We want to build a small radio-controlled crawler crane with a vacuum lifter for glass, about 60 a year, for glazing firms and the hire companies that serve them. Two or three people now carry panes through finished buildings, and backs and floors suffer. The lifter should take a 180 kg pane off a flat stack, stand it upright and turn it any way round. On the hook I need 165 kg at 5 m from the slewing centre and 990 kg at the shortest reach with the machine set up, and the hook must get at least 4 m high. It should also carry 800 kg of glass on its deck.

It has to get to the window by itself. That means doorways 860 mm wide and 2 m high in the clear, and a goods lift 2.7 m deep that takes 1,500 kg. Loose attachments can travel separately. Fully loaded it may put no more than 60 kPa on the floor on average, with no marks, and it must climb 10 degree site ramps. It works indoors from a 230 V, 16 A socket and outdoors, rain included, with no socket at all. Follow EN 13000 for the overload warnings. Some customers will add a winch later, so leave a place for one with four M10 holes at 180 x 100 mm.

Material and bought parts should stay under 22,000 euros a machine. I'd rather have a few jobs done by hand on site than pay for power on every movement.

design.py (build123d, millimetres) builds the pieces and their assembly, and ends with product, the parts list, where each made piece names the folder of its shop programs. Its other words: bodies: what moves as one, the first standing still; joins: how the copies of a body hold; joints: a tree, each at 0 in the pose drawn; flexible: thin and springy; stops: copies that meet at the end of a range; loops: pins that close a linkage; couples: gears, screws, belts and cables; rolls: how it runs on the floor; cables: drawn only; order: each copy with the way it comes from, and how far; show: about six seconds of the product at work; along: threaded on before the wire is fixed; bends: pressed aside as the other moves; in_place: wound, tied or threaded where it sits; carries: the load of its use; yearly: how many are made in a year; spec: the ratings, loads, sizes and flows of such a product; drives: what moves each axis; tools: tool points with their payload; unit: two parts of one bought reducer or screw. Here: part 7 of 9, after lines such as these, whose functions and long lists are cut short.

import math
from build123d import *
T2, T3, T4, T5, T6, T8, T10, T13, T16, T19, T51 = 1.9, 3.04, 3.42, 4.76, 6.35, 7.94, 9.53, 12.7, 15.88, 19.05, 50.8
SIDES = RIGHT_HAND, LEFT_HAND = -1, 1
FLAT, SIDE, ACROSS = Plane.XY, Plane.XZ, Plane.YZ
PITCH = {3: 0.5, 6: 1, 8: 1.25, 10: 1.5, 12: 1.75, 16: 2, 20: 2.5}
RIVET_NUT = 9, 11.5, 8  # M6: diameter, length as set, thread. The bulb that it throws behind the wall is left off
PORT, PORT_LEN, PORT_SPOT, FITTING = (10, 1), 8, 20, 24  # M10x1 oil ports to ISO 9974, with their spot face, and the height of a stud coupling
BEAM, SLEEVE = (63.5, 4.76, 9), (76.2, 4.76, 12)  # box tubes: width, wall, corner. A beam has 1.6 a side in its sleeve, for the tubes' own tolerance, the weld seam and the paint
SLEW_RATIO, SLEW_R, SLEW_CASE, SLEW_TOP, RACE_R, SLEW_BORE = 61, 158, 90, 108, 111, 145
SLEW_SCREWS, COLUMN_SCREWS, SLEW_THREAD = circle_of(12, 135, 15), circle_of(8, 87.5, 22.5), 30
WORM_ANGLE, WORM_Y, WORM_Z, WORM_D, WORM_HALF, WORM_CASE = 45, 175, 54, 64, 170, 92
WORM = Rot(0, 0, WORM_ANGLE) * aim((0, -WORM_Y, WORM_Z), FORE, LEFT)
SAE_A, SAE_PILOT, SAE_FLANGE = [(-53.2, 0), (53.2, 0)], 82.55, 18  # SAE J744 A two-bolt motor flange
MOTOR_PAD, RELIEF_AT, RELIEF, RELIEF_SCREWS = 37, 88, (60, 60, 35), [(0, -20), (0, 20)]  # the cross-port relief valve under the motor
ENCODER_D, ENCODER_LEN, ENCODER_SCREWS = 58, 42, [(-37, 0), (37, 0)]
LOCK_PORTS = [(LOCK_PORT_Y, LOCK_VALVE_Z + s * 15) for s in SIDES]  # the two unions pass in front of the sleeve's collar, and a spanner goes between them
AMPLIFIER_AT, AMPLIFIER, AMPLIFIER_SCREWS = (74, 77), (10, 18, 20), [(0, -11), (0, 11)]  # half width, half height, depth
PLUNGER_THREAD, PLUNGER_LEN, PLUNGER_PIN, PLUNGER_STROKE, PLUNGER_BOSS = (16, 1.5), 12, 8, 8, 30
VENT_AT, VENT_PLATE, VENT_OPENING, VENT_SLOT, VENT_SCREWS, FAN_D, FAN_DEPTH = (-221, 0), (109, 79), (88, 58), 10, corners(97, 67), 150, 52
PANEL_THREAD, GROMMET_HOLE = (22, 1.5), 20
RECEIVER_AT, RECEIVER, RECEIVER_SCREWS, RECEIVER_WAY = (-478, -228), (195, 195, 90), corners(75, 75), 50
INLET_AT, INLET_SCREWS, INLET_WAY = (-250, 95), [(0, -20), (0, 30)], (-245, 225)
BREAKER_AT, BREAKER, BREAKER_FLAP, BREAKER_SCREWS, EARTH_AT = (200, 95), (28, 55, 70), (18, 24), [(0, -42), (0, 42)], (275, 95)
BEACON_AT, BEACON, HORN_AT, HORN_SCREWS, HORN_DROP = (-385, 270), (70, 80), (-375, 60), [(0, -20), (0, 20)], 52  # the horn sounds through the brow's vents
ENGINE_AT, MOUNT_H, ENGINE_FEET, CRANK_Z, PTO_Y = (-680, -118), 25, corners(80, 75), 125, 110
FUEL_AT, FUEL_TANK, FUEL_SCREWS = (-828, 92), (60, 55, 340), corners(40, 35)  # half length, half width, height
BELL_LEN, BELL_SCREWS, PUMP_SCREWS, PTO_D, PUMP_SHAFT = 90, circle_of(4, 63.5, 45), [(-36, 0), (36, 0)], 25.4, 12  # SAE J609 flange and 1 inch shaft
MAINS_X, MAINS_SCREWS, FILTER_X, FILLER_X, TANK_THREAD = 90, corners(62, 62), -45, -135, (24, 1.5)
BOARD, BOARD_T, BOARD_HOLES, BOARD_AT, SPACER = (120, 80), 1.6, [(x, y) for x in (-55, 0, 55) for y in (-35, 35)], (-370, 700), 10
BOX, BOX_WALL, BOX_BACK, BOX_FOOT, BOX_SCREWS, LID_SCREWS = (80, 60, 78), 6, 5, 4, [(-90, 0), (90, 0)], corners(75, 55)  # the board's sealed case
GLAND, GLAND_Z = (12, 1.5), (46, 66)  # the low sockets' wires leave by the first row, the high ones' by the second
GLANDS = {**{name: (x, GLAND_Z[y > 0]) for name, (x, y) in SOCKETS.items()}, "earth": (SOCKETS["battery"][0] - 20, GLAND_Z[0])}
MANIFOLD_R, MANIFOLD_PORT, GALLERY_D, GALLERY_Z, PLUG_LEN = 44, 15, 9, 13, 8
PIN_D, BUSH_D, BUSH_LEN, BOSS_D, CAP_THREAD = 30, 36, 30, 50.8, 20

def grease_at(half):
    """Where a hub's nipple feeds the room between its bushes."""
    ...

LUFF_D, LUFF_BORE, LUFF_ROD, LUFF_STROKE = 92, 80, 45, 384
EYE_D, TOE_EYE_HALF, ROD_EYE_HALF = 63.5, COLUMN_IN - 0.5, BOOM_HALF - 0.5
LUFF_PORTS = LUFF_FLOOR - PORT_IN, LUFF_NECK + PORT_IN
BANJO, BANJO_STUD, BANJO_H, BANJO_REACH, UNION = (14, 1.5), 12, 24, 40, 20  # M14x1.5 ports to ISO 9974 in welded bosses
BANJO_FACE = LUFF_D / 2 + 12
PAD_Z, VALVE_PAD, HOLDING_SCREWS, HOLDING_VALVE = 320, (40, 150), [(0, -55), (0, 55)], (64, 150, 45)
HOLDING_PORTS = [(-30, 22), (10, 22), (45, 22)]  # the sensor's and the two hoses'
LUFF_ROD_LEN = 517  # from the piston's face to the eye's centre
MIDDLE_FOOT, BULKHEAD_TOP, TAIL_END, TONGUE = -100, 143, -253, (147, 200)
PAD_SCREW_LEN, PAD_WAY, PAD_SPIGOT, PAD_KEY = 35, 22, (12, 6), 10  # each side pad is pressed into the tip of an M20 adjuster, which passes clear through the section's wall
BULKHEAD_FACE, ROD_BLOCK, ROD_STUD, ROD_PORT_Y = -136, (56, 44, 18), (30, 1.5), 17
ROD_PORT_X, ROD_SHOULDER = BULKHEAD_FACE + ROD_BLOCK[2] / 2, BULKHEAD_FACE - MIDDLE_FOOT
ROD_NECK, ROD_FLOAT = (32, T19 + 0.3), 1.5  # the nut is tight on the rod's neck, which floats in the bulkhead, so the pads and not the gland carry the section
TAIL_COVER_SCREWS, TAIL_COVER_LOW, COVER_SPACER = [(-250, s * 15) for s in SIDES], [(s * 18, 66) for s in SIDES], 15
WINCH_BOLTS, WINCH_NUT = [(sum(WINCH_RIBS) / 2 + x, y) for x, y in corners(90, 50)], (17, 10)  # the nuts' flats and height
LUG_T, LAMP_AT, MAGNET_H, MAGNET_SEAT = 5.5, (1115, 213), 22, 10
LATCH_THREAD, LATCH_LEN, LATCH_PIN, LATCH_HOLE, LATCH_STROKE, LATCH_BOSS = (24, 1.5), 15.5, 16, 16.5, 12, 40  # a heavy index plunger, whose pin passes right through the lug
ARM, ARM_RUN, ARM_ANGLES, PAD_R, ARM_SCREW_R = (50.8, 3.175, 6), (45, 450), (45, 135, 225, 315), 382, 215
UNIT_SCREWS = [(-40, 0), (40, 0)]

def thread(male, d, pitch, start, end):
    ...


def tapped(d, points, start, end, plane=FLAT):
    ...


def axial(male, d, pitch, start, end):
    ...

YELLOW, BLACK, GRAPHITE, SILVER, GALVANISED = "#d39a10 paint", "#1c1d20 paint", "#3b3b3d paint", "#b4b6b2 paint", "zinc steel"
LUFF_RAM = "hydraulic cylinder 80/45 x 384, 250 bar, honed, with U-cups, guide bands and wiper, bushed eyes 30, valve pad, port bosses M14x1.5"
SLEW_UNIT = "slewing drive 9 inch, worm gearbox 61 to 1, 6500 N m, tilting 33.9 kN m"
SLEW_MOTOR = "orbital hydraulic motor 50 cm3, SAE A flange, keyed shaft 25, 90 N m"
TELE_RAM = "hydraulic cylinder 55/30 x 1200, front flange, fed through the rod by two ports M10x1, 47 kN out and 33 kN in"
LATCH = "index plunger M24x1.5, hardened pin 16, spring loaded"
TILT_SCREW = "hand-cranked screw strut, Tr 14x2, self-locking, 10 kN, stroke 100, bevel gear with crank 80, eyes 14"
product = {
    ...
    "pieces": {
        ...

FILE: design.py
        "Sprocket": {"folder": "sprocket", "material": "wear steel 450 HB", "finish": "blackened steel"},
        "Hull side": {"folder": "hull_side", "material": "structural steel S355", "finish": YELLOW},
        "Hull floor": {"folder": "hull_floor", "material": "structural steel S355", "finish": YELLOW},
        "Ram rib": {"folder": "ram_rib", "material": "structural steel S355", "finish": YELLOW},
        "Hull nose": {"folder": "hull_nose", "material": "structural steel S355", "finish": YELLOW},
        "Hull bulkhead": {"folder": "hull_bulkhead", "material": "structural steel S355", "finish": YELLOW},
        "Track sleeve": {"folder": "track_sleeve", "material": "structural steel S355", "finish": YELLOW},
        "Tail rail": {"folder": "tail_rail", "material": "structural steel S355", "finish": YELLOW},
        "Slew seat": {"folder": "slew_seat", "material": "structural steel S355", "finish": YELLOW},
        "Deck bearer": {"folder": "deck_bearer", "material": "structural steel S355", "finish": YELLOW},
        "Bearer stub": {"folder": "bearer_stub", "material": "structural steel S355", "finish": YELLOW},
        "Rear bearer": {"folder": "rear_bearer", "material": "structural steel S355", "finish": YELLOW},
        "Rivet nut": {"bought": "blind rivet nut M6, flush head", "finish": "zinc steel", "material": "steel", "grams": 4, "threads": [axial(False, 6, 1, RIVET_NUT[2] - RIVET_NUT[1], -RIVET_NUT[1])]},
        "Deck": {"folder": "deck", "material": "mild steel S235", "finish": BLACK},
        "Deck mat": {"bought": "studded rubber matting 4 mm, cut to size", "finish": "#47474b rubber", "material": "rubber", "grams": 3600},
        "Slew housing": {"bought": SLEW_UNIT, "finish": "#23241f paint", "material": "cast iron", "grams": 25000, "threads": [
            *tapped(16, SLEW_SCREWS, 0, SLEW_THREAD), *tapped(12, SAE_A, WORM_HALF, WORM_HALF - SAE_FLANGE, Plane(WORM)), *tapped(6, ENCODER_SCREWS, -WORM_HALF, 12 - WORM_HALF, Plane(WORM))]},
        "Slew ring": {"bought": SLEW_UNIT, "finish": "#23241f paint", "material": "steel", "grams": 19500, "threads": tapped(16, COLUMN_SCREWS, SLEW_TOP, SLEW_TOP - SLEW_THREAD)},
        "Slew worm": {"bought": SLEW_UNIT, "finish": "steel", "material": "steel", "grams": 4500},
        "Slew motor": {"bought": SLEW_MOTOR, "finish": "#23241f paint", "material": "cast iron", "grams": 4600, "threads": tapped(8, [(x, RELIEF_AT + z) for x, z in RELIEF_SCREWS], MOTOR_PAD, MOTOR_PAD - 13, SIDE)},
        "Slew motor shaft": {"bought": SLEW_MOTOR, "finish": "steel", "material": "steel", "grams": 900},
        "Slew relief valve": {"bought": "cross-port relief valve for an orbital motor, set to 120 bar both ways, 30 l/min", "finish": "zinc steel", "material": "steel", "grams": 900},
        "Slew encoder": {"bought": "multi-turn absolute encoder 58, CAN, 12 V, IP67, on an end cover for the slewing drive", "finish": "#23241f paint", "material": "aluminium", "grams": 400},
        "Support base": {"folder": "support_base", "material": "structural steel S355", "finish": BLACK},
        "Support bracket": {"folder": "support_bracket", "material": "structural steel S355", "finish": BLACK},
        "Support sleeve": {"folder": "support_sleeve", "material": "structural steel S355", "finish": BLACK},
        "Support collar": {"folder": "support_collar", "material": "structural steel S355", "finish": BLACK},
        "Support beam": {"folder": "support_beam", "material": "structural steel S355", "finish": BLACK},
        "Support leg": {"folder": "support_leg", "material": "structural steel S355", "finish": BLACK},
        "Leg cap": {"folder": "leg_cap", "material": "structural steel S355", "finish": BLACK},
        "Leg shield": {"folder": "leg_shield", "material": "mild steel S235", "finish": BLACK},
        "Support foot": {"folder": "support_foot", "material": "structural steel S355", "finish": BLACK},
        "Lock valve": {"bought": "double pilot-operated check valve, 350 bar, two 6L unions to the cylinder and two ports M10x1", "finish": "zinc steel", "material": "steel", "grams": 650, "threads": [thread(False, *PORT, (20, *p), (10, *p)) for p in LOCK_PORTS]},
        "Support lock boss": {"folder": "support_lock_boss", "material": "structural steel S355", "finish": BLACK},
        "Plunger body": {"bought": "index plunger M16x1.5, pin 8, spring loaded", "finish": "zinc steel", "material": "steel", "grams": 45, "threads": [axial(True, *PLUNGER_THREAD, 0, -PLUNGER_LEN)]},
        "Plunger pin": {"bought": "index plunger M16x1.5, pin 8, spring loaded", "finish": "#a01820 plastic", "material": "steel", "grams": 30},
        "Bay floor": {"folder": "bay_floor", "material": "structural steel S355", "finish": YELLOW},
        "Edge trim": {"bought": "rubber edge trim for 5 mm plate, 1.1 m", "finish": "black rubber", "material": "rubber", "grams": 110},
        "Bay side": {"folder": "bay_side", "material": "structural steel S355", "finish": YELLOW},
        "Bay front": {"folder": "bay_front", "material": "mild steel S235", "finish": YELLOW},
        "Tail bar": {"folder": "tail_bar", "material": "mild steel S235", "finish": YELLOW},
        "Bay cover": {"folder": "bay_cover", "material": "mild steel S235", "finish": YELLOW},
        "Bay door": {"folder": "bay_door", "material": "mild steel S235", "finish": YELLOW},
        "Door frame": {"folder": "door_frame", "material": "mild steel S235", "finish": YELLOW},
        "Door latch": {"bought": "spring bolt with knob, two holes at 30", "finish": "black plastic", "material": "zinc", "grams": 90},
        "Vent plate": {"folder": "vent_plate", "material": "mild steel S235", "finish": YELLOW},
        "Bay fan": {"bought": "axial fan 140, 12 V 24 W, 400 m3/h, IP68, in a shroud with guard and M6 inserts", "finish": "black plastic", "material": "plastic", "grams": 700, "threads": tapped(6, VENT_SCREWS, 0, -11)},
        "Intake duct": {"folder": "intake_duct", "material": "mild steel S235", "finish": YELLOW},
        "Duct end": {"folder": "duct_end", "material": "mild steel S235", "finish": YELLOW},
        "Intake seal": {"bought": "self-adhesive EPDM foam strip 20 x 12, 0.52 m", "finish": "black rubber", "material": "foam", "grams": 18},
        "Heat shield": {"folder": "heat_shield", "material": "mild steel S235", "finish": YELLOW},
        "Transmitter cradle": {"folder": "transmitter_cradle", "material": "mild steel S235", "finish": YELLOW},
        "Ballast plate": {"folder": "ballast_plate", "material": "mild steel S235", "finish": GALVANISED},
        "Ballast face plate": {"folder": "ballast_face_plate", "material": "mild steel S235", "finish": GALVANISED},
        "Ballast peg": {"folder": "ballast_peg", "material": "structural steel S355", "finish": YELLOW},
        "Engine": {"bought": "petrol engine 270 cm3, 6.3 kW, electric start only, 12 V charging coil, fuel pump for a remote tank, 25.4 shaft", "finish": "#8a1c1c paint", "material": "aluminium", "grams": 26000, "threads": tapped(8, ENGINE_FEET, 0, 16) + tapped(8, [(x, CRANK_Z + z) for x, z in BELL_SCREWS], -PTO_Y, 16 - PTO_Y, SIDE)},
        "Tailpipe": {"bought": "exhaust elbow and tailpipe 26 with band clamp", "finish": "stainless steel", "material": "stainless steel", "grams": 120},
        "Fuel tank": {"bought": "steel fuel tank 4.5 l with sealed cap, spill cup, vent and drain union, dip tube and M8 bosses", "finish": BLACK, "material": "steel", "grams": 1900, "threads": tapped(8, FUEL_SCREWS, 0, 14)},
        "Fuel hatch": {"folder": "fuel_hatch", "material": "mild steel S235", "finish": YELLOW},
        "Hatch bar": {"folder": "hatch_bar", "material": "mild steel S235", "finish": "zinc steel"},
        "Engine mount": {"bought": "rubber bobbin 40 x 25, M8 male and female", "finish": "black rubber", "material": "rubber", "grams": 70, "threads": [axial(True, 8, 1.25, MOUNT_H, MOUNT_H + 12), axial(False, 8, 1.25, 0, 13)]},

        "Pump coupling": {"bought": "jaw coupling with clamp hubs, 25.4 to 12, 60 N m", "finish": "aluminium", "material": "aluminium", "grams": 350},
        "Bell housing": {"bought": "bell housing SAE J609 to pump group 1", "finish": "aluminium", "material": "aluminium", "grams": 900, "threads": tapped(8, PUMP_SCREWS, BELL_LEN, BELL_LEN - 10)},
        "Gear pump": {"bought": "gear pump group 1, 4.3 cm3, 15 l/min at 200 bar", "finish": "aluminium", "material": "aluminium", "grams": 1400},
        "Tank half": {"folder": "tank_half", "material": "mild steel S235", "finish": BLACK},
        "Tank end": {"folder": "tank_end", "material": "mild steel S235", "finish": BLACK},
        "Tank lid": {"folder": "tank_lid", "material": "mild steel S235", "finish": BLACK},
        "Mains pump": {"bought": "motor pump 230 V 2.2 kW, 5.5 l/min at 200 bar, with 12 V contactor and thermal cut-out", "finish": "#33507a paint", "material": "aluminium", "grams": 17000},
        "Return filter": {"bought": "tank-top return filter 10 micron, 30 l/min", "finish": "aluminium", "material": "aluminium", "grams": 600, "threads": [axial(True, *TANK_THREAD, 0, -10)]},
        "Filler cap": {"bought": "filler breather M24x1.5", "finish": "black plastic", "material": "plastic", "grams": 60, "threads": [axial(True, *TANK_THREAD, 0, -10)]},
        "Suction pipe": {"bought": "suction pipe with strainer, M24x1.5 to 15L", "finish": "zinc steel", "material": "steel", "grams": 250, "threads": [axial(True, *TANK_THREAD, 0, -10)]},
        "Valve bank": {"bought": "proportional valve bank, 9 sections, 12 V coils 1.8 A, relief 200 bar, dump valve, two inlets with check valves", "finish": "#2b2b2d paint", "material": "cast iron", "grams": 15000},
        "Battery": {"bought": "starter battery 12 V 28 Ah", "finish": "black plastic", "material": "plastic", "grams": 8500},
        "Battery tray": {"folder": "battery_tray", "material": "mild steel S235", "finish": YELLOW},
        "Battery bar": {"folder": "battery_bar", "material": "mild steel S235", "finish": "zinc steel"},
        "Relay board": {"folder": "relay_board", "material": "FR4", "finish": "green"},
        "Board spacer": {"bought": "hexagon spacer M3x10, male and female", "finish": "brass", "material": "brass", "grams": 2, "threads": [axial(True, 3, 0.5, 0, -4), axial(False, 3, 0.5, SPACER, SPACER - 7)]},
        "Relay case": {"bought": "polycarbonate case 160 x 120 x 78, IP65, with wall feet and M3 inserts, tapped for nine glands", "finish": "#b9b6a6 plastic", "material": "plastic", "grams": 380, "threads": [
            *tapped(3, BOARD_HOLES, BOX_BACK, 0.5), *tapped(3, LID_SCREWS, BOX[2], BOX[2] - 9), *[thread(False, *GLAND, (x, -BOX[1], z), (x, BOX_WALL - BOX[1], z)) for x, z in GLANDS.values()]]},
        "Receiver": {"bought": "radio receiver and crane controller with rated capacity limiter, CAN, 18 valve drivers and six outputs, 12 V", "finish": "#77786f plastic", "material": "plastic", "grams": 1800, "threads": tapped(6, RECEIVER_SCREWS, 0, 12)},
        "Relay case lid": {"bought": "polycarbonate lid 160 x 120 with gasket", "finish": "#b9b6a6 plastic", "material": "plastic", "grams": 90},
        "Cable gland": {"bought": "GLAND M12"},
        "Battery charger": {"bought": "battery charger and supply, 230 V to 12 V 15 A, IP65, with fused leads", "finish": "#33507a paint", "material": "aluminium", "grams": 1400},
        "Sensor box": {"bought": "CAN input module with level sensor, seven M12 sockets, 12 V, IP67", "finish": "black plastic", "material": "plastic", "grams": 280},
        "Spread switch": {"bought": "inductive safety switch M12x1 with lock nut, range 4, 12 V, IP67", "finish": "stainless steel", "material": "stainless steel", "grams": 35, "threads": [axial(True, 12, 1, 0, -SLEEVE[1])]},
        "Load pin": {"bought": "load measuring pin 16, 15 kN, strain gauge bridge, with keeper flag, IP67", "finish": "stainless steel", "material": "stainless steel", "grams": 190},
        "Pin amplifier": {"bought": "strain gauge amplifier, 4 to 20 mA, 12 V, IP67", "finish": "#b9b6a6 plastic", "material": "plastic", "grams": 30, "threads": tapped(3, AMPLIFIER_SCREWS, 0, 8)},
        "Transmitter": {"bought": "radio transmitter with two joysticks, horn button, load display and stop button", "finish": "#2b2b2d plastic", "material": "plastic", "grams": 1500},
        "Stop button": {"bought": "emergency stop button 22 mm, 2 NC, 10 A", "finish": "#c0181c plastic", "material": "plastic", "grams": 70, "threads": [axial(True, *PANEL_THREAD, 0, -14)]},
        "Key switch": {"bought": "key switch 22 mm, off, on and start, 12 V 20 A", "finish": "black plastic", "material": "plastic", "grams": 80, "threads": [axial(True, *PANEL_THREAD, 0, -14)]},
        "Hour meter": {"bought": "hour and battery meter 12 V, 22 mm mount", "finish": "black plastic", "material": "plastic", "grams": 60, "threads": [axial(True, *PANEL_THREAD, 0, -14)]},
        "Pilot lamp": {"bought": "LED pilot lamp 22 mm, 12 V", "finish": "#2f8a55 plastic", "material": "plastic", "grams": 20, "threads": [axial(True, *PANEL_THREAD, 0, -14)]},
        "Load beacon": {"bought": "LED signal light 70, green, amber and red, 12 V 0.3 A, 22 mm mount, IP65", "finish": "#d9d6cc plastic", "material": "plastic", "grams": 150, "threads": [axial(True, *PANEL_THREAD, 0, -14)]},
        "Horn": {"bought": "electronic horn, 12 V 1 A, 105 dB, IP67", "finish": "black plastic", "material": "plastic", "grams": 250, "threads": tapped(6, HORN_SCREWS, 0, -12)},
        "Panel nut": {"bought": "ring nut M22x1.5", "finish": "black plastic", "material": "plastic", "grams": 3, "threads": [axial(False, *PANEL_THREAD, 6, 0)]},
        "Grommet": {"bought": "rubber grommet for a 20 hole in 3 mm sheet, bore 10", "finish": "black rubber", "material": "rubber", "grams": 3},
        "Drain grommet": {"bought": "NBR grommet for a 13 hole in 5 mm plate, bore 8", "finish": "black rubber", "material": "rubber NBR", "grams": 2},
        "Mains breaker": {"bought": "residual current circuit breaker 230 V, 16 A, 30 mA, in an IP54 case with flap and cord grips", "finish": "#b9b6a6 plastic", "material": "plastic", "grams": 420, "threads": tapped(6, BREAKER_SCREWS, 0, -10)},
        "Earth tag": {"bought": "ring terminal M6 for 2.5 mm2", "finish": "brass", "material": "brass", "grams": 2},
        "Mains inlet": {"bought": "wall inlet IEC 60309, 230 V 16 A, IP44", "finish": "#b9b6a6 plastic", "material": "plastic", "grams": 220, "threads": tapped(6, INLET_SCREWS, 0, 10)},
        "Column base": {"folder": "column_base", "material": "structural steel S355", "finish": YELLOW},
        "Slew stop": {"folder": "slew_stop", "material": "structural steel S355", "finish": YELLOW},
        "Column side": {"folder": "column_side", "material": "structural steel S355", "finish": YELLOW},
        "Column back": {"folder": "column_back", "material": "structural steel S355", "finish": YELLOW},
        "Column front": {"folder": "column_front", "material": "structural steel S355", "finish": YELLOW},
        "Column gusset": {"folder": "column_gusset", "material": "structural steel S355", "finish": YELLOW},
        "Weight shelf": {"folder": "weight_shelf", "material": "structural steel S355", "finish": YELLOW},
        "Pivot boss": {"folder": "pivot_boss", "material": "structural steel S355", "finish": YELLOW},
        "Grease nipple": {"bought": "grease nipple DIN 71412 A, M6", "finish": "zinc steel", "material": "steel", "grams": 3, "threads": [axial(True, 6, 1, 0, -5.5)]},
        "Column weight": {"folder": "column_weight", "material": "mild steel S235", "finish": GALVANISED},
        "Weight face plate": {"folder": "weight_face_plate", "material": "mild steel S235", "finish": GALVANISED},
        "Hose manifold": {"folder": "hose_manifold", "material": "structural steel S355", "finish": "blackened steel"},
        "Gallery plug": {"bought": "taper plug DIN 906 M10x1", "finish": "zinc steel", "material": "steel", "grams": 4, "threads": [axial(True, *PORT, 0, -PLUG_LEN)]},
        "Bush": {"folder": "bush", "material": "phosphor bronze", "finish": "bronze"},
        "Pin cap": {"folder": "pin_cap", "material": "mild steel S235", "finish": "zinc steel"},
        "Pivot pin": {"folder": "pivot_pin", "material": "alloy steel 42CrMo4", "finish": "zinc steel"},
        "Rod pin": {"folder": "rod_pin", "material": "alloy steel 42CrMo4", "finish": "zinc steel"},
        "Toe pin": {"folder": "toe_pin", "material": "alloy steel 42CrMo4", "finish": "zinc steel"},
        "Luff barrel": {"bought": LUFF_RAM, "finish": BLACK, "material": "steel", "grams": 11000, "threads": [
            *[thread(False, *BANJO, (BANJO_FACE, 0, z), (BANJO_FACE - BANJO_STUD - 3, 0, z)) for z in LUFF_PORTS],
            *tapped(8, [(y, PAD_Z + z) for y, z in HOLDING_SCREWS], LUFF_D / 2 + T13, LUFF_D / 2 + 0.5, ACROSS), *tapped(6, [(grease_at(TOE_EYE_HALF), 0)], EYE_D / 2, PIN_D / 2, ACROSS)]},
        "Luff rod": {"bought": LUFF_RAM, "finish": "chrome", "material": "steel", "grams": 9600, "threads": tapped(6, [(grease_at(ROD_EYE_HALF), LUFF_ROD_LEN)], EYE_D / 2, PIN_D / 2, ACROSS)},
        "Banjo coupling": {"bought": "banjo coupling 10L, M14x1.5, 315 bar", "finish": "zinc steel", "material": "steel", "grams": 110, "threads": [axial(True, *BANJO, 0, -BANJO_STUD)]},
        "Holding valve": {"bought": "double counterbalance valve, 250 bar, two 10L unions to the cylinder and three ports M10x1", "finish": "#2f3130 paint", "material": "steel", "grams": 2800, "threads": [thread(False, *PORT, (-HOLDING_VALVE[0] / 2, *p), (10 - HOLDING_VALVE[0] / 2, *p)) for p in HOLDING_PORTS]},
        "Pressure sensor": {"bought": "pressure sensor 250 bar, 4 to 20 mA, M10x1", "finish": "#34508c plastic", "material": "stainless steel", "grams": 90, "threads": [axial(True, *PORT, 0, -8)]},
        "Outer tail right": {"folder": "outer_tail_right", "material": "structural steel S355", "finish": YELLOW},
        "Outer tail left": {"folder": "outer_tail_left", "material": "structural steel S355", "finish": YELLOW},
        "Outer half right": {"folder": "outer_half_right", "material": "structural steel S355", "finish": YELLOW},
        "Outer half left": {"folder": "outer_half_left", "material": "structural steel S355", "finish": YELLOW},
        "Middle tail right": {"folder": "middle_tail_right", "material": "structural steel S355", "finish": BLACK},
        "Middle tail left": {"folder": "middle_tail_left", "material": "structural steel S355", "finish": BLACK},
        "Middle half right": {"folder": "middle_half_right", "material": "structural steel S355", "finish": BLACK},
        "Middle half left": {"folder": "middle_half_left", "material": "structural steel S355", "finish": BLACK},
        "Inner tail right": {"folder": "inner_tail_right", "material": "structural steel S355", "finish": BLACK},
        "Inner tail left": {"folder": "inner_tail_left", "material": "structural steel S355", "finish": BLACK},
        "Inner half right": {"folder": "inner_half_right", "material": "structural steel S355", "finish": BLACK},
        "Inner half left": {"folder": "inner_half_left", "material": "structural steel S355", "finish": BLACK},
        "Boom cheek": {"folder": "boom_cheek", "material": "structural steel S355", "finish": YELLOW},
        "Cheek doubler": {"folder": "cheek_doubler", "material": "structural steel S355", "finish": YELLOW},
        "Boom bulkhead": {"folder": "boom_bulkhead", "material": "structural steel S355", "finish": YELLOW},
        "Rod nut": {"bought": "slotted lock nut KM6, M30x1.5", "finish": "blackened steel", "material": "steel", "grams": 45, "threads": [axial(False, *ROD_STUD, 7, 0)]},
        "Long coupling": {"bought": "long straight stud coupling 6L, M10x1 with elastomer seal, stem 14 x 55, 315 bar", "finish": "zinc steel", "material": "steel", "grams": 90, "threads": [axial(True, *PORT, 0, -PORT_LEN)]},
        "Telescope valve": {"bought": "double counterbalance valve, 250 bar, 20 l/min, four 6L unions", "finish": "zinc steel", "material": "steel", "grams": 1500},
        "Outer collar": {"folder": "outer_collar", "material": "structural steel S355", "finish": YELLOW},
        "Middle collar": {"folder": "middle_collar", "material": "structural steel S355", "finish": BLACK},
        "Collar doubler": {"folder": "collar_doubler", "material": "structural steel S355", "finish": BLACK},
        "Outer keel wrap": {"folder": "outer_keel_wrap", "material": "structural steel S355", "finish": YELLOW},
        "Middle keel wrap": {"folder": "middle_keel_wrap", "material": "structural steel S355", "finish": BLACK},
        "Collar bridge": {"folder": "collar_bridge", "material": "structural steel S355", "finish": YELLOW},
        "Middle bridge": {"folder": "middle_bridge", "material": "structural steel S355", "finish": BLACK},
        "Chain guard": {"folder": "chain_guard", "material": "mild steel S235", "finish": "zinc steel"},
        "Winch seat": {"folder": "winch_seat", "material": "structural steel S355", "finish": YELLOW},
        "Winch nut": {"bought": "hexagon weld nut M10, 17 across flats, height 10", "finish": YELLOW, "material": "steel", "grams": 13, "threads": [axial(False, 10, PITCH[10], 0, WINCH_NUT[1])]},
        "Winch rib": {"folder": "winch_rib", "material": "structural steel S355", "finish": YELLOW},
        "Winch skirt": {"folder": "winch_skirt", "material": "structural steel S355", "finish": YELLOW},
        "Tail tab": {"folder": "tail_tab", "material": "structural steel S355", "finish": YELLOW},
        "Tie plate": {"folder": "tie_plate", "material": "structural steel S355", "finish": YELLOW},
        "Jib rest": {"folder": "jib_rest", "material": "structural steel S355", "finish": YELLOW},
        "Stowage stud": {"folder": "stowage_stud", "material": "structural steel S355", "finish": YELLOW},
        "Tail cover": {"folder": "tail_cover", "material": "mild steel S235", "finish": YELLOW},
        "Side cover": {"folder": "side_cover", "material": "mild steel S235", "finish": YELLOW},
        "Short rib": {"folder": "short_rib", "material": "mild steel S235", "finish": YELLOW},
        "Long rib": {"folder": "long_rib", "material": "mild steel S235", "finish": YELLOW},
        "Middle end plate": {"folder": "middle_end_plate", "material": "structural steel S355", "finish": BLACK},
        "Tail cheek": {"folder": "tail_cheek", "material": "structural steel S355", "finish": BLACK},
        "Inner end plate": {"folder": "inner_end_plate", "material": "structural steel S355", "finish": BLACK},
        "Anchor block": {"folder": "anchor_block", "material": "structural steel S355", "finish": "zinc steel"},
        "Chain lug": {"folder": "chain_lug", "material": "structural steel S355", "finish": BLACK},
        "Chain pin": {"bought": "anchor pin 5.08 x 25 for leaf chain BL444, hardened", "finish": "blackened steel", "material": "steel", "grams": 4},
        "Chain clip": {"bought": "DIN6799 4"},
        "Top pad": {"folder": "top_pad", "material": "acetal (POM)", "finish": "black plastic"},
        "Tail pad": {"folder": "tail_pad", "material": "acetal (POM)", "finish": "black plastic"},
        "Keel pad": {"folder": "keel_pad", "material": "acetal (POM)", "finish": "black plastic"},
        "Pad insert": {"bought": "INSERT M6x6"},
        "Tail puck": {"folder": "tail_puck", "material": "acetal (POM)", "finish": "black plastic"},
        "Side pad": {"folder": "side_pad", "material": "acetal (POM)", "finish": "black plastic"},
        "Pad adjuster": {"folder": "pad_adjuster", "material": "steel C45", "finish": "zinc steel", "threads": [axial(True, 20, PITCH[20], 0, -PAD_SCREW_LEN)]},
        "Thin nut M20": {"bought": "ISO4035 M20", "finish": "zinc steel"},
        "Thin nut M12": {"bought": "ISO4035 M12", "finish": "zinc steel"},
        "Chain pulley": {"folder": "chain_pulley", "material": "steel C45", "finish": "zinc steel"},
        "Tail pulley": {"folder": "tail_pulley", "material": "steel C45", "finish": "zinc steel"},
        "Pulley bush": {"bought": "PTFE-lined steel bush 25 x 28 x 20, ISO 3547, runs dry", "finish": "steel", "material": "steel", "grams": 18},
        "Head pulley axle": {"folder": "head_pulley_axle", "material": "alloy steel 42CrMo4", "finish": "steel"},
        "Tail pulley axle": {"folder": "tail_pulley_axle", "material": "alloy steel 42CrMo4", "finish": "steel"},
        "Circlip": {"bought": "circlip DIN 471 25x1.2", "finish": "blackened steel", "material": "spring steel", "grams": 2, "flexible": True},
        "Chain anchor": {"bought": "leaf chain anchor bolt M12 for BL444", "finish": "zinc steel", "material": "steel", "grams": 90, "threads": [axial(True, 12, 1.75, 0, -45)]},
        "Telescope barrel": {"bought": TELE_RAM, "finish": "black paint", "material": "steel", "grams": 11800},
        "Telescope rod": {"bought": TELE_RAM, "finish": "chrome", "material": "steel", "grams": 6200, "threads": [
            axial(True, *ROD_STUD, ROD_SHOULDER - ROD_NECK[1], ROD_SHOULDER - ROD_NECK[1] - 9),
            *[thread(False, *PORT, *[(s * ROD_PORT_Y, depth - ROD_BLOCK[1] / 2, ROD_PORT_X - MIDDLE_FOOT) for depth in (0, PORT_LEN + 1.5)]) for s in SIDES]]},
        "Head lug": {"folder": "head_lug", "material": "structural steel S355", "finish": BLACK},
        "Nose plate": {"folder": "nose_plate", "material": "structural steel S355", "finish": BLACK},
        "Jib half right": {"folder": "jib_half_right", "material": "structural steel S355", "finish": BLACK},
        "Jib half left": {"folder": "jib_half_left", "material": "structural steel S355", "finish": BLACK},
        "Jib cheek right": {"folder": "jib_cheek_right", "material": "structural steel S355", "finish": BLACK},
        "Jib cheek left": {"folder": "jib_cheek_left", "material": "structural steel S355", "finish": BLACK},
        "Jib diaphragm": {"folder": "jib_diaphragm", "material": "structural steel S355", "finish": BLACK},
        "Tip side": {"folder": "tip_side", "material": "structural steel S355", "finish": BLACK},
        "Tip top": {"folder": "tip_top", "material": "structural steel S355", "finish": BLACK},
        "Tip bottom": {"folder": "tip_bottom", "material": "structural steel S355", "finish": BLACK},
        "Jib pin": {"folder": "jib_pin", "material": "alloy steel 42CrMo4", "finish": "zinc steel"},
        "Stowage pin": {"folder": "stowage_pin", "material": "alloy steel 42CrMo4", "finish": "zinc steel"},
        "Knob": {"bought": "mushroom knob 45, M8 stud", "finish": "#1a1618 plastic", "material": "plastic", "grams": 30, "threads": [axial(True, 8, 1.25, 0, -11)]},
        "R-clip": {"bought": "spring cotter clip DIN 11024, wire 4, for 16 to 20 pins", "finish": "zinc steel", "material": "spring steel", "grams": 16, "flexible": True},
        "Manual canister": {"bought": "manual canister 88 x 350 with screw cap", "finish": "#202226 plastic", "material": "plastic", "grams": 380},
        "Boom sensor": {"bought": "draw-wire length sensor 3 m with inclinometer, CAN, 12 V, IP67", "finish": "#202226 plastic", "material": "aluminium", "grams": 600},
        "Wire post": {"bought": "hexagon post M6x40 for a draw wire", "finish": "zinc steel", "material": "steel", "grams": 28, "threads": [axial(True, 6, 1, 0, -7)]},
        "Cover spacer": {"bought": "hexagon spacer M6x15, male and female", "finish": "zinc steel", "material": "steel", "grams": 10, "threads": [axial(True, 6, 1, 0, -10), axial(False, 6, 1, COVER_SPACER, COVER_SPACER - 9)]},
        "Lamp magnet": {"bought": "rubber-coated pot magnet 124, holds 400 N, counterbored for M8", "finish": "#1c1d20 plastic", "material": "magnet", "grams": 450},
        "Work lamp": {"bought": "LED work lamp 12 V 24 W, M8 foot", "finish": "#1c1d20 plastic", "material": "aluminium", "grams": 700, "threads": [axial(False, 8, 1.25, MAGNET_H, MAGNET_H + 18)]},
        "Sling": {"bought": "round sling 1 t, polyester, doubled", "finish": "#2f8a55 fabric", "material": "webbing", "grams": 150},
        "Hanger bar": {"folder": "hanger_bar", "material": "structural steel S355", "finish": SILVER},
        "Hanger head": {"folder": "hanger_head", "material": "structural steel S355", "finish": SILVER},
        "Hanger fork": {"folder": "hanger_fork", "material": "structural steel S355", "finish": SILVER},
        "Tilt lock boss": {"folder": "tilt_lock_boss", "material": "structural steel S355", "finish": SILVER},
        "Latch body": {"bought": LATCH, "finish": "zinc steel", "material": "steel", "grams": 110, "threads": [axial(True, *LATCH_THREAD, 0, -LATCH_LEN)]},
        "Latch pin": {"bought": LATCH, "finish": "#a01820 plastic", "material": "steel", "grams": 115},
        "Hanger pin": {"folder": "hanger_pin", "material": "structural steel S355", "finish": SILVER},
        "Strut pin": {"folder": "strut_pin", "material": "structural steel S355", "finish": "zinc steel"},
        "Strut case": {"bought": TILT_SCREW, "finish": SILVER, "material": "steel", "grams": 1600},
        "Strut rod": {"bought": TILT_SCREW, "finish": "stainless steel", "material": "stainless steel", "grams": 500},
        "Hanger handle": {"folder": "hanger_handle", "material": "mild steel S235", "finish": SILVER},
        "Tilt lug": {"folder": "tilt_lug", "material": "structural steel S355", "finish": "zinc steel"},
        "Tilt crank": {"folder": "tilt_crank", "material": "structural steel S355", "finish": "zinc steel"},
        "Lifter spindle": {"folder": "lifter_spindle", "material": "structural steel S355", "finish": "zinc steel"},
        "Spindle cap": {"folder": "spindle_cap", "material": "mild steel S235", "finish": "zinc steel"},
        "Lifter back": {"folder": "lifter_back", "material": "structural steel S355", "finish": YELLOW},
        "Lifter hub": {"folder": "lifter_hub", "material": "structural steel S355", "finish": YELLOW},
        "Hub bush": {"folder": "hub_bush", "material": "phosphor bronze", "finish": "bronze"},
        "Lifter spider": {"folder": "lifter_spider", "material": "structural steel S355", "finish": YELLOW},
        "Lifter arm": {"folder": "lifter_arm", "material": "structural steel S355", "finish": YELLOW},
        "Arm spacer": {"folder": "arm_spacer", "material": "mild steel S235", "finish": "zinc steel"},
        "Sling sleeve": {"folder": "sling_sleeve", "material": "mild steel S235", "finish": "zinc steel"},
        "Pad carrier": {"folder": "pad_carrier", "material": "mild steel S235", "finish": SILVER},
        "Cover tab": {"folder": "cover_tab", "material": "mild steel S235", "finish": YELLOW},
        "Lifter rim": {"folder": "lifter_rim", "material": "mild steel S235", "finish": YELLOW},
        "Top rim": {"folder": "top_rim", "material": "mild steel S235", "finish": YELLOW},
        "Bottom rim": {"folder": "bottom_rim", "material": "mild steel S235", "finish": YELLOW},
        "Lifter cover": {"folder": "lifter_cover", "material": "mild steel S235", "finish": YELLOW},
        "Guard bracket": {"folder": "guard_bracket", "material": "structural steel S355", "finish": YELLOW},
        "Guard rail": {"folder": "guard_rail", "material": "mild steel S235", "finish": YELLOW},
        "Vacuum pad": {"bought": "vacuum pad 300 on aluminium plate, M12 stud, 100 kg", "finish": "#19191a rubber", "material": "aluminium", "grams": 1700, "threads": [axial(True, 12, 1.75, -ARM[0], -ARM[0] - 23)]},
        "Vacuum pump": {"bought": "twin-circuit vacuum pump 12 V 60 W with check valves and vacuum switches", "finish": "aluminium", "material": "aluminium", "grams": 1900, "threads": tapped(6, UNIT_SCREWS, 0, 10)},
        "Lifter battery": {"bought": "battery pack 12 V 7 Ah with charge controller and self-resetting 10 A breaker", "finish": "black plastic", "material": "plastic", "grams": 2700, "threads": tapped(6, UNIT_SCREWS, 0, 10)},
        "Vacuum reservoir": {"bought": "vacuum reservoir 0.75 l", "finish": "aluminium", "material": "aluminium", "grams": 450, "threads": tapped(6, UNIT_SCREWS, 0, 10)},
        "Vacuum valve": {"bought": "latching 3/2 solenoid valve for vacuum, 12 V, with gauge port, for 6 mm tube", "finish": "aluminium", "material": "aluminium", "grams": 300, "threads": tapped(6, UNIT_SCREWS, 0, 10)},
        "Water trap": {"bought": "vacuum filter with a water-stopping membrane that works in any position, sight bowl and drain, two inlets, for 6 mm tube, 22 mm mount", "finish": "#b9b6a6 plastic", "material": "plastic", "grams": 70, "threads": [axial(True, *PANEL_THREAD, 0, -14)]},
        "Vacuum gauge": {"bought": "vacuum gauge 63, M10x1", "finish": "stainless steel", "material": "stainless steel", "grams": 110, "threads": [axial(True, *PORT, 0, -10)]},
        "Lifter button": {"bought": "illuminated push button 22 mm, 12 V 10 A", "finish": "#c0181c plastic", "material": "plastic", "grams": 30, "threads": [axial(True, *PANEL_THREAD, 0, -14)]},
        "Lifter sounder": {"bought": "panel sounder 22 mm, 12 V, 90 dB", "finish": "black plastic", "material": "plastic", "grams": 25, "threads": [axial(True, *PANEL_THREAD, 0, -14)]},
        "Charging socket": {"bought": "panel socket 22 mm with cap, 12 V 5 A", "finish": "black plastic", "material": "plastic", "grams": 20, "threads": [axial(True, *PANEL_THREAD, 0, -14)]},
        "Thin nut M10x1": {"bought": "ISO4035 M10x1", "finish": "zinc steel"},
        "Vacuum coupler": {"bought": "quick coupler DN5, M10x1", "finish": "brass", "material": "brass", "grams": 35, "threads": [axial(True, *PORT, 0, -10)]},
        "Cap screw M8x30": {"bought": "ISO4762 M8x30"},
        "Cap screw M8x25": {"bought": "ISO4762 M8x25"},
        "Washer M12": {"bought": "ISO7089 M12"},
        "Washer M16": {"bought": "ISO7089 M16"},
        "Washer M20": {"bought": "ISO7089 M20"},
        "Washer M24": {"bought": "ISO7089 M24"},
        "Broad washer": {"bought": "large washer ISO 7093, M12", "finish": "zinc steel", "material": "steel", "grams": 22},
        "Bolt M12x30": {"bought": "ISO4017 M12x30"},
        "Cap screw M10x35": {"bought": "ISO4762 M10x35"},
        "Bolt M8x12": {"bought": "ISO4017 M8x12"},
        "Cap screw M6x35": {"bought": "ISO4762 M6x35"},
        "Cap screw M8x20": {"bought": "ISO4762 M8x20"},
        "Button screw M6x12": {"bought": "ISO7380 M6x12"},
        "Cap screw M8x55": {"bought": "ISO4762 M8x55"},
        "Flat screw M6x20": {"bought": "ISO10642 M6x20"},
        "Lock nut M12": {"bought": "ISO7040 M12"},
        "Button screw M6x16": {"bought": "ISO7380 M6x16"},
        "Cap screw M10x30": {"bought": "ISO4762 M10x30"},
        "Cap screw M8x16": {"bought": "ISO4762 M8x16"},
        "Button screw M6x8": {"bought": "ISO7380 M6x8"},
        "Bolt M10x20": {"bought": "ISO4017 M10x20"},
        "Bolt M10x30": {"bought": "ISO4017 M10x30"},
        "Cap screw M10x65": {"bought": "ISO4762 M10x65"},
        "Lock nut M10": {"bought": "ISO7040 M10"},
        "Cap screw M12x70": {"bought": "ISO4762 M12x70"},
        "Button screw M3x6": {"bought": "ISO7380 M3x6"},
        "Lock nut M6": {"bought": "ISO7040 M6"},
        "Lock nut M8": {"bought": "ISO7040 M8"},
        "Cap screw M8x180": {"bought": "ISO4762 M8x180"},
        "Bolt M12x70": {"bought": "ISO4017 M12x70"},
        "Cap screw M8x45": {"bought": "ISO4762 M8x45"},
        "Cap screw M8x40": {"bought": "ISO4762 M8x40"},
        "Bolt M16x70": {"bought": "ISO4017 M16x70"},
        "Button screw M3x10": {"bought": "ISO7380 M3x10"},
        "Bolt M12x25": {"bought": "ISO4017 M12x25"},
        "Button screw M6x6": {"bought": "ISO7380 M6x6"},
        "Cap screw M6x12": {"bought": "ISO4762 M6x12"},
        "Cap screw M16x40": {"bought": "ISO4762 M16x40"},
        "Cap screw M12x35": {"bought": "ISO4762 M12x35"},
        "Lock nut M16": {"bought": "ISO7040 M16"},
    },
    "bodies": {
        "chassis": [],
        "right support": [
            "Ram barrel-3", "Support leg-1", "Leg cap-1", "Leg shield-1", "Support beam-1", "Port fitting-1", "Port fitting-2", "Lock valve-1", "Cap screw M6x35-1",
            "Cap screw M6x35-2", "Load pin-1", "Button screw M6x8-1", "Pin amplifier-1", "Button screw M3x10-1", "Button screw M3x10-2", "Port fitting-5",
            "Port fitting-6",
        ],
        "left support": [
            "Ram barrel-4", "Support leg-2", "Leg cap-2", "Leg shield-2", "Support beam-2", "Port fitting-3", "Port fitting-4", "Lock valve-2", "Cap screw M6x35-3",
            "Cap screw M6x35-4", "Load pin-2", "Button screw M6x8-2", "Pin amplifier-2", "Button screw M3x10-3", "Button screw M3x10-4", "Port fitting-7",
            "Port fitting-8",
        ],
        "right track": [
            "Ram rod-1", "Roller axle-1", "Roller axle-2", "Roller axle-3", "Bearing inner ring-1", "Bearing inner ring-2", "Bearing inner ring-3", "Bearing inner ring-4",
            "Bearing inner ring-5", "Bearing inner ring-6", "Idler axle-1", "Bearing inner ring-13", "Bearing inner ring-14", "Fork arm-1", "Fork arm-2", "Fork yoke-1",
            "Cap screw M8x30-1", "Cap screw M8x30-2", "Cap screw M8x30-3", "Cap screw M8x30-4", "Track adjuster-1", "Frame inner plate-1", "Drive doubler-1",
            "Thrust plate-1", "Frame end-1", "Frame outer plate-1", "Idler guard-1", "Fork guide-1", "Fork guide-2", "Fork guide-3", "Fork guide-4", "Frame lid-1",
            "Track beam-1", "Track beam-2", "Ram lug-1", "Ram lug-2", "Cap screw M8x25-1", "Cap screw M8x25-2", "Washer M12-1", "Washer M12-2", "Washer M12-3",
            "Bolt M12x30-1", "Bolt M12x30-2", "Bolt M12x30-3", "Bolt M12x30-4", "Bolt M12x30-5", "Bolt M12x30-6", "Travel drive case-1", "Cap screw M10x35-1",
            "Cap screw M10x35-2", "Cap screw M10x35-3", "Cap screw M10x35-4", "Cap screw M10x35-5", "Cap screw M10x35-6", "Track-1", "Frame hatch-1", "Bolt M8x12-1",
            "Bolt M8x12-2", "Clevis pin-5", "E-clip-7", "Roller spacer-1", "Roller spacer-2", "Roller spacer-3", "Roller spacer-4", "Roller spacer-5", "Roller spacer-6",
            "Idler spacer-1", "Idler spacer-2", "Track skid-1",
        ],
        "left track": [
            "Ram rod-2", "Roller axle-4", "Roller axle-5", "Roller axle-6", "Bearing inner ring-7", "Bearing inner ring-8", "Bearing inner ring-9", "Bearing inner ring-10",
            "Bearing inner ring-11", "Bearing inner ring-12", "Idler axle-2", "Bearing inner ring-15", "Bearing inner ring-16", "Fork arm-3", "Fork arm-4", "Fork yoke-2",
            "Cap screw M8x30-5", "Cap screw M8x30-6", "Cap screw M8x30-7", "Cap screw M8x30-8", "Track adjuster-2", "Frame inner plate-2", "Drive doubler-2",
            "Thrust plate-2", "Frame end-2", "Frame outer plate-2", "Idler guard-2", "Fork guide-5", "Fork guide-6", "Fork guide-7", "Fork guide-8", "Frame lid-2",
            "Track beam-3", "Track beam-4", "Ram lug-3", "Ram lug-4", "Cap screw M8x25-3", "Cap screw M8x25-4", "Washer M12-4", "Washer M12-5", "Washer M12-6",
            "Bolt M12x30-7", "Bolt M12x30-8", "Bolt M12x30-9", "Bolt M12x30-10", "Bolt M12x30-11", "Bolt M12x30-12", "Travel drive case-2", "Cap screw M10x35-7",
            "Cap screw M10x35-8", "Cap screw M10x35-9", "Cap screw M10x35-10", "Cap screw M10x35-11", "Cap screw M10x35-12", "Track-2", "Frame hatch-2", "Bolt M8x12-3",
            "Bolt M8x12-4", "Clevis pin-6", "E-clip-8", "Roller spacer-7", "Roller spacer-8", "Roller spacer-9", "Roller spacer-10", "Roller spacer-11", "Roller spacer-12",
            "Idler spacer-3", "Idler spacer-4", "Track skid-2",
        ],
        "right jack": ["Ram rod-3", "Clevis pin-1", "E-clip-1", "Washer M16-1"],
        "left jack": ["Ram rod-4", "Clevis pin-2", "E-clip-2", "Washer M16-2"],
        "right roller 1": ["Roller-1", "Bearing outer ring-1", "Bearing outer ring-2"],
        "right roller 2": ["Roller-2", "Bearing outer ring-3", "Bearing outer ring-4"],
        "right roller 3": ["Roller-3", "Bearing outer ring-5", "Bearing outer ring-6"],
        "left roller 1": ["Roller-4", "Bearing outer ring-7", "Bearing outer ring-8"],
        "left roller 2": ["Roller-5", "Bearing outer ring-9", "Bearing outer ring-10"],
        "left roller 3": ["Roller-6", "Bearing outer ring-11", "Bearing outer ring-12"],
        "right idler": ["Idler-1", "Bearing outer ring-13", "Bearing outer ring-14"],
        "left idler": ["Idler-2", "Bearing outer ring-15", "Bearing outer ring-16"],
        "right sprocket": [
            "Travel drive drum-1", "Sprocket-1", "Cap screw M10x35-13", "Cap screw M10x35-14", "Cap screw M10x35-15", "Cap screw M10x35-16", "Cap screw M10x35-17",
            "Cap screw M10x35-18", "Cap screw M10x35-19", "Cap screw M10x35-20",
        ],
        "left sprocket": [
            "Travel drive drum-2", "Sprocket-2", "Cap screw M10x35-21", "Cap screw M10x35-22", "Cap screw M10x35-23", "Cap screw M10x35-24", "Cap screw M10x35-25",
            "Cap screw M10x35-26", "Cap screw M10x35-27", "Cap screw M10x35-28",
        ],
        "right foot": ["Support foot-1", "Foot lug-1", "Foot lug-2"],
        "left foot": ["Support foot-2", "Foot lug-3", "Foot lug-4"],
        "column": [
            "Slew ring-1", "Column base-1", "Column back-1", "Column side-1", "Column side-2", "Column front-1", "Pivot boss-1", "Column gusset-1", "Column gusset-2",
            "Weight shelf-1", "Weight shelf-2", "Bush-1", "Bush-2", "Grease nipple-3", "Cap screw M16x40-13", "Cap screw M16x40-14", "Cap screw M16x40-15",
            "Cap screw M16x40-16", "Cap screw M16x40-17", "Cap screw M16x40-18", "Cap screw M16x40-19", "Cap screw M16x40-20", "Column weight-1", "Column weight-2",
            "Weight face plate-1", "Weight face plate-2", "Bolt M12x70-1", "Bolt M12x70-2", "Bolt M12x70-3", "Bolt M12x70-4", "Hose manifold-1", "Cap screw M8x40-1",
            "Cap screw M8x40-2", "Toe pin-1", "Pin cap-2", "Bolt M10x20-3", "Gallery plug-1", "Gallery plug-2", "Gallery plug-3", "Gallery plug-4", "Banjo coupling-3",
            "Banjo coupling-4", "Banjo coupling-5", "Banjo coupling-6", "Banjo coupling-7", "Banjo coupling-8", "Banjo coupling-9", "Banjo coupling-10",
        ],
        "slew worm": ["Slew worm-1", "Slew motor shaft-1"],
        "luff barrel": [
            "Luff barrel-1", "Grease nipple-2", "Banjo coupling-1", "Banjo coupling-2", "Holding valve-1", "Cap screw M8x55-1", "Cap screw M8x55-2", "Pressure sensor-1",
            "Port fitting-9", "Port fitting-10",
        ],
        "luff rod": ["Luff rod-1", "Grease nipple-1"],
        "inner section": [
            "Inner half right-1", "Inner half left-1", "Inner tail right-1", "Inner tail left-1", "Inner end plate-1", "Chain lug-1", "Chain lug-2", "Chain pin-1",
            "Chain pin-2", "Chain clip-1", "Chain clip-2", "Head lug-1", "Head lug-2", "Nose plate-1", "Top pad-1", "Top pad-2", "Flat screw M6x20-1", "Flat screw M6x20-2",
            "Flat screw M6x20-3", "Flat screw M6x20-4", "Tail puck-1", "Tail puck-2", "Tail puck-3", "Tail puck-4", "Jib pin-1", "Knob-8", "R-clip-1",
        ],
        "middle section": [
            "Head pulley axle-1", "Tail pulley axle-1", "Washer M24-1", "Washer M24-2", "Pin cap-1", "Bolt M10x20-1", "Circlip-1", "Keel pad-1", "Keel pad-2",
            "Pad insert-1", "Pad insert-2", "Pad insert-3", "Pad insert-4", "Middle half right-1", "Middle half left-1", "Middle tail right-1", "Middle tail left-1",
            "Middle end plate-1", "Middle collar-1", "Middle collar-2", "Collar doubler-1", "Collar doubler-2", "Wire post-1", "Middle keel wrap-1", "Tail pad-1",
            "Tail pad-2", "Flat screw M6x20-5", "Flat screw M6x20-6", "Flat screw M6x20-7", "Flat screw M6x20-8", "Tail puck-5", "Tail puck-6", "Tail puck-7", "Tail puck-8",
            "Button screw M6x16-1", "Button screw M6x16-2", "Button screw M6x16-3", "Button screw M6x16-4", "Side pad-1", "Side pad-2", "Pad adjuster-1", "Pad adjuster-2",
            "Washer M20-1", "Washer M20-2", "Thin nut M20-1", "Thin nut M20-2", "Grease nipple-4", "Grease nipple-5", "Telescope barrel-1", "Cap screw M10x30-1",
            "Cap screw M10x30-2", "Cap screw M10x30-3", "Cap screw M10x30-4", "Tail cheek-1", "Tail cheek-2", "Middle bridge-1", "Chain guard-1", "Bolt M10x30-1",
            "Bolt M10x30-2", "Lock nut M10-1", "Lock nut M10-2",
        ],
        "head pulley": ["Chain pulley-1", "Pulley bush-1", "Pulley bush-2"],
        "tail pulley": ["Tail pulley-1", "Pulley bush-3", "Pulley bush-4"],
        "boom": [
            "Keel pad-3", "Keel pad-4", "Pad insert-5", "Pad insert-6", "Pad insert-7", "Pad insert-8", "Telescope rod-1", "Chain anchor-1", "Thin nut M12-1",
            "Outer half right-1", "Outer half left-1", "Outer tail right-1", "Outer tail left-1", "Boom cheek-1", "Boom cheek-2", "Cheek doubler-1", "Cheek doubler-2",
            "Boom bulkhead-1", "Outer collar-1", "Outer collar-2", "Outer keel wrap-1", "Collar bridge-1", "Winch rib-1", "Winch rib-2", "Winch seat-1", "Jib rest-1",
            "Jib rest-2", "Stowage stud-1", "Stowage stud-2", "Short rib-1", "Short rib-2", "Long rib-1", "Long rib-2", "Side cover-1", "Side cover-2",
            "Button screw M6x6-1", "Button screw M6x6-2", "Button screw M6x6-3", "Button screw M6x6-4", "Button screw M6x6-5", "Button screw M6x6-6", "Button screw M6x6-7",
            "Button screw M6x6-8", "Manual canister-1", "Boom sensor-1", "Button screw M6x12-11", "Button screw M6x12-12", "Button screw M6x12-13", "Button screw M6x12-14",
            "Button screw M6x16-5", "Button screw M6x16-6", "Button screw M6x16-7", "Button screw M6x16-8", "Side pad-3", "Side pad-4", "Side pad-5", "Side pad-6",
            "Pad adjuster-3", "Pad adjuster-4", "Pad adjuster-5", "Pad adjuster-6", "Washer M20-3", "Washer M20-4", "Washer M20-5", "Washer M20-6", "Thin nut M20-3",
            "Thin nut M20-4", "Thin nut M20-5", "Thin nut M20-6", "Grease nipple-6", "Grease nipple-7", "Anchor block-1", "Chain pin-3", "Chain clip-3", "Cap screw M8x16-1",
            "Cap screw M8x16-2", "Lock nut M12-1", "Rod nut-1", "Tail cover-1", "Button screw M6x8-3", "Button screw M6x8-4", "Cover spacer-1", "Cover spacer-2",
            "Button screw M6x8-5", "Button screw M6x8-6", "Knob-2", "Knob-3", "Lamp magnet-1", "Work lamp-1", "Cap screw M8x25-9", "Jib half right-2", "Jib half left-2",
            "Jib diaphragm-2", "Jib cheek right-2", "Jib cheek left-2", "Head lug-5", "Head lug-6", "Nose plate-3", "Pivot pin-1", "Rod pin-1", "Pin cap-3", "Pin cap-4",
            "Bolt M10x20-4", "Bolt M10x20-5", "Stowage pin-1", "Stowage pin-2", "Knob-13", "Knob-14", "R-clip-6", "R-clip-7", "Long coupling-1", "Long coupling-2",
            "Telescope valve-1", "Cap screw M6x35-5", "Cap screw M6x35-6", "Winch skirt-1", "Winch skirt-2", "Tail tab-1", "Tie plate-1",
            "Winch nut-1", "Winch nut-2", "Winch nut-3", "Winch nut-4",
        ],
        "jib": [
            "Jib half right-1", "Jib half left-1", "Jib diaphragm-1", "Jib cheek right-1", "Jib cheek left-1", "Head lug-3", "Head lug-4", "Nose plate-2", "Jib pin-3",
            "Knob-10", "R-clip-3",
        ],
        "tip": ["Tip side-1", "Tip top-1", "Tip bottom-1", "Tip side-2", "Jib pin-5", "Knob-12", "R-clip-5"],
        "lifter tilt": ["Lifter spindle-1", "Tilt lug-1", "Tilt lug-2", "Strut pin-1", "Spindle cap-1", "Bolt M10x20-2", "Plunger body-1", "E-clip-4", "Tilt crank-1"],
        "lifter": [
            "Lifter back-1", "Lifter hub-1", "Lifter spider-1", "Top rim-1", "Lifter rim-1", "Bottom rim-1", "Lifter rim-2", "Lifter arm-1", "Lifter arm-2", "Lifter arm-3",
            "Lifter arm-4", "Cover tab-1", "Cover tab-2", "Cover tab-3", "Cover tab-4", "Cover tab-5", "Cover tab-6", "Cover tab-7", "Cover tab-8", "Guard bracket-1",
            "Guard bracket-2", "Guard bracket-3", "Guard bracket-4", "Guard rail-1", "Guard rail-2", "Hub bush-1", "Hub bush-2", "Vacuum pump-1", "Lifter battery-1",
            "Vacuum reservoir-1", "Vacuum reservoir-2", "Button screw M6x12-15", "Button screw M6x12-16", "Button screw M6x12-17", "Button screw M6x12-18",
            "Button screw M6x12-19", "Button screw M6x12-20", "Button screw M6x12-21", "Button screw M6x12-22", "Water trap-1", "Water trap-2", "Panel nut-6", "Panel nut-7",
            "Vacuum gauge-1", "Vacuum gauge-2", "Thin nut M10x1-1", "Thin nut M10x1-2", "Lifter sounder-1", "Charging socket-1", "Panel nut-8", "Panel nut-9",
            "Lifter button-1", "Lifter button-2", "Lifter button-3", "Panel nut-10", "Panel nut-11", "Panel nut-12", "Vacuum coupler-1", "Vacuum coupler-2",
            "Vacuum coupler-3", "Vacuum coupler-4", "Thin nut M10x1-3", "Thin nut M10x1-4", "Thin nut M10x1-5", "Thin nut M10x1-6", "Rivet nut-1", "Rivet nut-2",
            "Rivet nut-3", "Rivet nut-4", "Lifter cover-1", "Button screw M6x16-9", "Button screw M6x16-10", "Button screw M6x16-11", "Button screw M6x16-12",
            "Button screw M6x8-7", "Button screw M6x8-8", "Button screw M6x8-9", "Button screw M6x8-10", "Button screw M6x8-11", "Button screw M6x8-12",
            "Button screw M6x8-13", "Button screw M6x8-14", "Arm spacer-1", "Arm spacer-2", "Arm spacer-3", "Arm spacer-4", "Pad carrier-1", "Pad carrier-2",
            "Pad carrier-3", "Pad carrier-4", "Knob-4", "Knob-5", "Knob-6", "Knob-7", "Vacuum pad-1", "Vacuum pad-2", "Vacuum pad-3", "Vacuum pad-4", "Lock nut M12-2",
            "Lock nut M12-3", "Lock nut M12-4", "Lock nut M12-5", "Vacuum valve-1", "Vacuum valve-2", "Button screw M6x12-23", "Button screw M6x12-24",
            "Button screw M6x12-25", "Button screw M6x12-26",
        ],
        "turn lock": ["Plunger pin-1"],
        "hanger": [
            "Hanger fork-1", "Tilt lock boss-1", "Hanger bar-1", "Hanger handle-1", "Hanger head-1", "Hanger head-2", "Hanger fork-2", "Cap screw M10x65-1",
            "Cap screw M10x65-2", "Cap screw M10x65-3", "Cap screw M10x65-4", "Lock nut M10-3", "Lock nut M10-4", "Lock nut M10-5", "Lock nut M10-6", "Cap screw M12x70-1",
            "Lock nut M12-6", "Latch body-1", "E-clip-3", "Sling sleeve-1", "Bolt M16x70-1", "Lock nut M16-1", "Hanger pin-1",
        ],
        "tilt lock": ["Latch pin-1"],
        "right support lock": ["Plunger pin-2"],
        "left support lock": ["Plunger pin-3"],
        "sling": ["Sling-1", "Sling-2"],
        "jib pin": ["Jib pin-2", "Knob-9"],
        "tip pin": ["Jib pin-4", "Knob-11"],
        "jib clip": ["R-clip-2"],
        "tip clip": ["R-clip-4"],
        "strut case": ["Strut case-1"],
        "strut rod": ["Strut rod-1"],
    },
    "joins": [
        ["Bearing outer ring-1", "Roller-1", "press"], ["Bearing outer ring-2", "Roller-1", "press"], ["Bearing inner ring-1", "Roller axle-1", "press"],
        ["Bearing inner ring-2", "Roller axle-1", "press"], ["Bearing outer ring-3", "Roller-2", "press"], ["Bearing outer ring-4", "Roller-2", "press"],
        ["Bearing inner ring-3", "Roller axle-2", "press"], ["Bearing inner ring-4", "Roller axle-2", "press"], ["Bearing outer ring-5", "Roller-3", "press"],
        ["Bearing outer ring-6", "Roller-3", "press"], ["Bearing inner ring-5", "Roller axle-3", "press"], ["Bearing inner ring-6", "Roller axle-3", "press"],
        ["Bearing outer ring-7", "Roller-4", "press"], ["Bearing outer ring-8", "Roller-4", "press"], ["Bearing inner ring-7", "Roller axle-4", "press"],
        ["Bearing inner ring-8", "Roller axle-4", "press"], ["Bearing outer ring-9", "Roller-5", "press"], ["Bearing outer ring-10", "Roller-5", "press"],
        ["Bearing inner ring-9", "Roller axle-5", "press"], ["Bearing inner ring-10", "Roller axle-5", "press"], ["Bearing outer ring-11", "Roller-6", "press"],
        ["Bearing outer ring-12", "Roller-6", "press"], ["Bearing inner ring-11", "Roller axle-6", "press"], ["Bearing inner ring-12", "Roller axle-6", "press"],
        ["Bearing outer ring-13", "Idler-1", "press"], ["Bearing outer ring-14", "Idler-1", "press"], ["Bearing inner ring-13", "Idler axle-1", "press"],

        ["Bearing inner ring-14", "Idler axle-1", "press"], ["Bearing outer ring-15", "Idler-2", "press"], ["Bearing outer ring-16", "Idler-2", "press"],
        ["Bearing inner ring-15", "Idler axle-2", "press"], ["Bearing inner ring-16", "Idler axle-2", "press"], ["Thrust plate-1", "Frame inner plate-1", "weld"],
        ["Frame end-1", "Frame inner plate-1", "weld"], ["Frame outer plate-1", "Thrust plate-1", "weld"], ["Frame outer plate-1", "Frame end-1", "weld"],
        ["Fork guide-1", "Idler guard-1", "weld"], ["Fork guide-2", "Idler guard-1", "weld"], ["Fork guide-3", "Frame inner plate-1", "weld"],
        ["Fork guide-4", "Frame inner plate-1", "weld"], ["Frame lid-1", "Frame inner plate-1", "weld"], ["Frame lid-1", "Frame outer plate-1", "weld"],
        ["Track beam-1", "Frame inner plate-1", "weld"], ["Track beam-2", "Frame inner plate-1", "weld"], ["Ram lug-1", "Frame inner plate-1", "weld"],
        ["Ram lug-2", "Frame inner plate-1", "weld"], ["Thrust plate-2", "Frame inner plate-2", "weld"], ["Frame end-2", "Frame inner plate-2", "weld"],
        ["Frame outer plate-2", "Thrust plate-2", "weld"], ["Frame outer plate-2", "Frame end-2", "weld"], ["Fork guide-5", "Frame inner plate-2", "weld"],
        ["Fork guide-6", "Frame inner plate-2", "weld"], ["Fork guide-7", "Idler guard-2", "weld"], ["Fork guide-8", "Idler guard-2", "weld"],
        ["Frame lid-2", "Frame inner plate-2", "weld"], ["Frame lid-2", "Frame outer plate-2", "weld"], ["Track beam-3", "Frame inner plate-2", "weld"],
        ["Track beam-4", "Frame inner plate-2", "weld"], ["Ram lug-3", "Frame inner plate-2", "weld"], ["Ram lug-4", "Frame inner plate-2", "weld"],
        ["Foot lug-1", "Support foot-1", "weld"], ["Foot lug-2", "Support foot-1", "weld"], ["Foot lug-3", "Support foot-2", "weld"],
        ["Foot lug-4", "Support foot-2", "weld"], ["Leg cap-1", "Support leg-1", "weld"], ["Support beam-1", "Support leg-1", "weld"],
        ["Leg cap-2", "Support leg-2", "weld"], ["Support beam-2", "Support leg-2", "weld"], ["Support bracket-1", "Support base-1", "weld"],
        ["Support bracket-2", "Support base-1", "weld"], ["Support sleeve-1", "Support bracket-1", "weld"], ["Support sleeve-1", "Support bracket-2", "weld"],
        ["Support collar-1", "Support sleeve-1", "weld"], ["Support collar-2", "Support sleeve-1", "weld"],
        ["Support lock boss-1", "Support sleeve-1", "weld"], ["Support lock boss-2", "Support sleeve-1", "weld"], ["Pump coupling-1", "Engine-1", "clamp"],
        ["Gear pump-1", "Pump coupling-1", "clamp"], ["Tank half-2", "Tank half-1", "weld"], ["Tank end-1", "Tank half-1", "weld"], ["Tank end-1", "Tank half-2", "weld"],
        ["Tank end-2", "Tank half-1", "weld"], ["Tank end-2", "Tank half-2", "weld"], ["Tank lid-1", "Tank half-1", "weld"], ["Tank lid-1", "Tank half-2", "weld"],
        ["Tank lid-1", "Tank end-1", "weld"], ["Tank lid-1", "Tank end-2", "weld"], ["Transmitter cradle-1", "Bay cover-1", "weld"],
        ["Column back-1", "Column base-1", "weld"], ["Column side-1", "Column base-1", "weld"], ["Column side-1", "Column back-1", "weld"],
        ["Column side-2", "Column base-1", "weld"], ["Column side-2", "Column back-1", "weld"], ["Column front-1", "Column side-1", "weld"],
        ["Column front-1", "Column side-2", "weld"], ["Pivot boss-1", "Column side-1", "weld"], ["Pivot boss-1", "Column side-2", "weld"],
        ["Column gusset-1", "Column base-1", "weld"], ["Column gusset-1", "Column side-1", "weld"], ["Column gusset-2", "Column base-1", "weld"],
        ["Column gusset-2", "Column side-2", "weld"], ["Weight shelf-1", "Column side-1", "weld"], ["Weight shelf-2", "Column side-2", "weld"],
        ["Bush-1", "Pivot boss-1", "press"], ["Bush-2", "Pivot boss-1", "press"], ["Inner half left-1", "Inner half right-1", "weld"],
        ["Inner tail right-1", "Inner half right-1", "weld"], ["Inner tail left-1", "Inner half left-1", "weld"], ["Inner tail left-1", "Inner tail right-1", "weld"],
        ["Inner end plate-1", "Inner tail right-1", "weld"], ["Inner end plate-1", "Inner tail left-1", "weld"], ["Chain lug-1", "Inner tail right-1", "weld"],
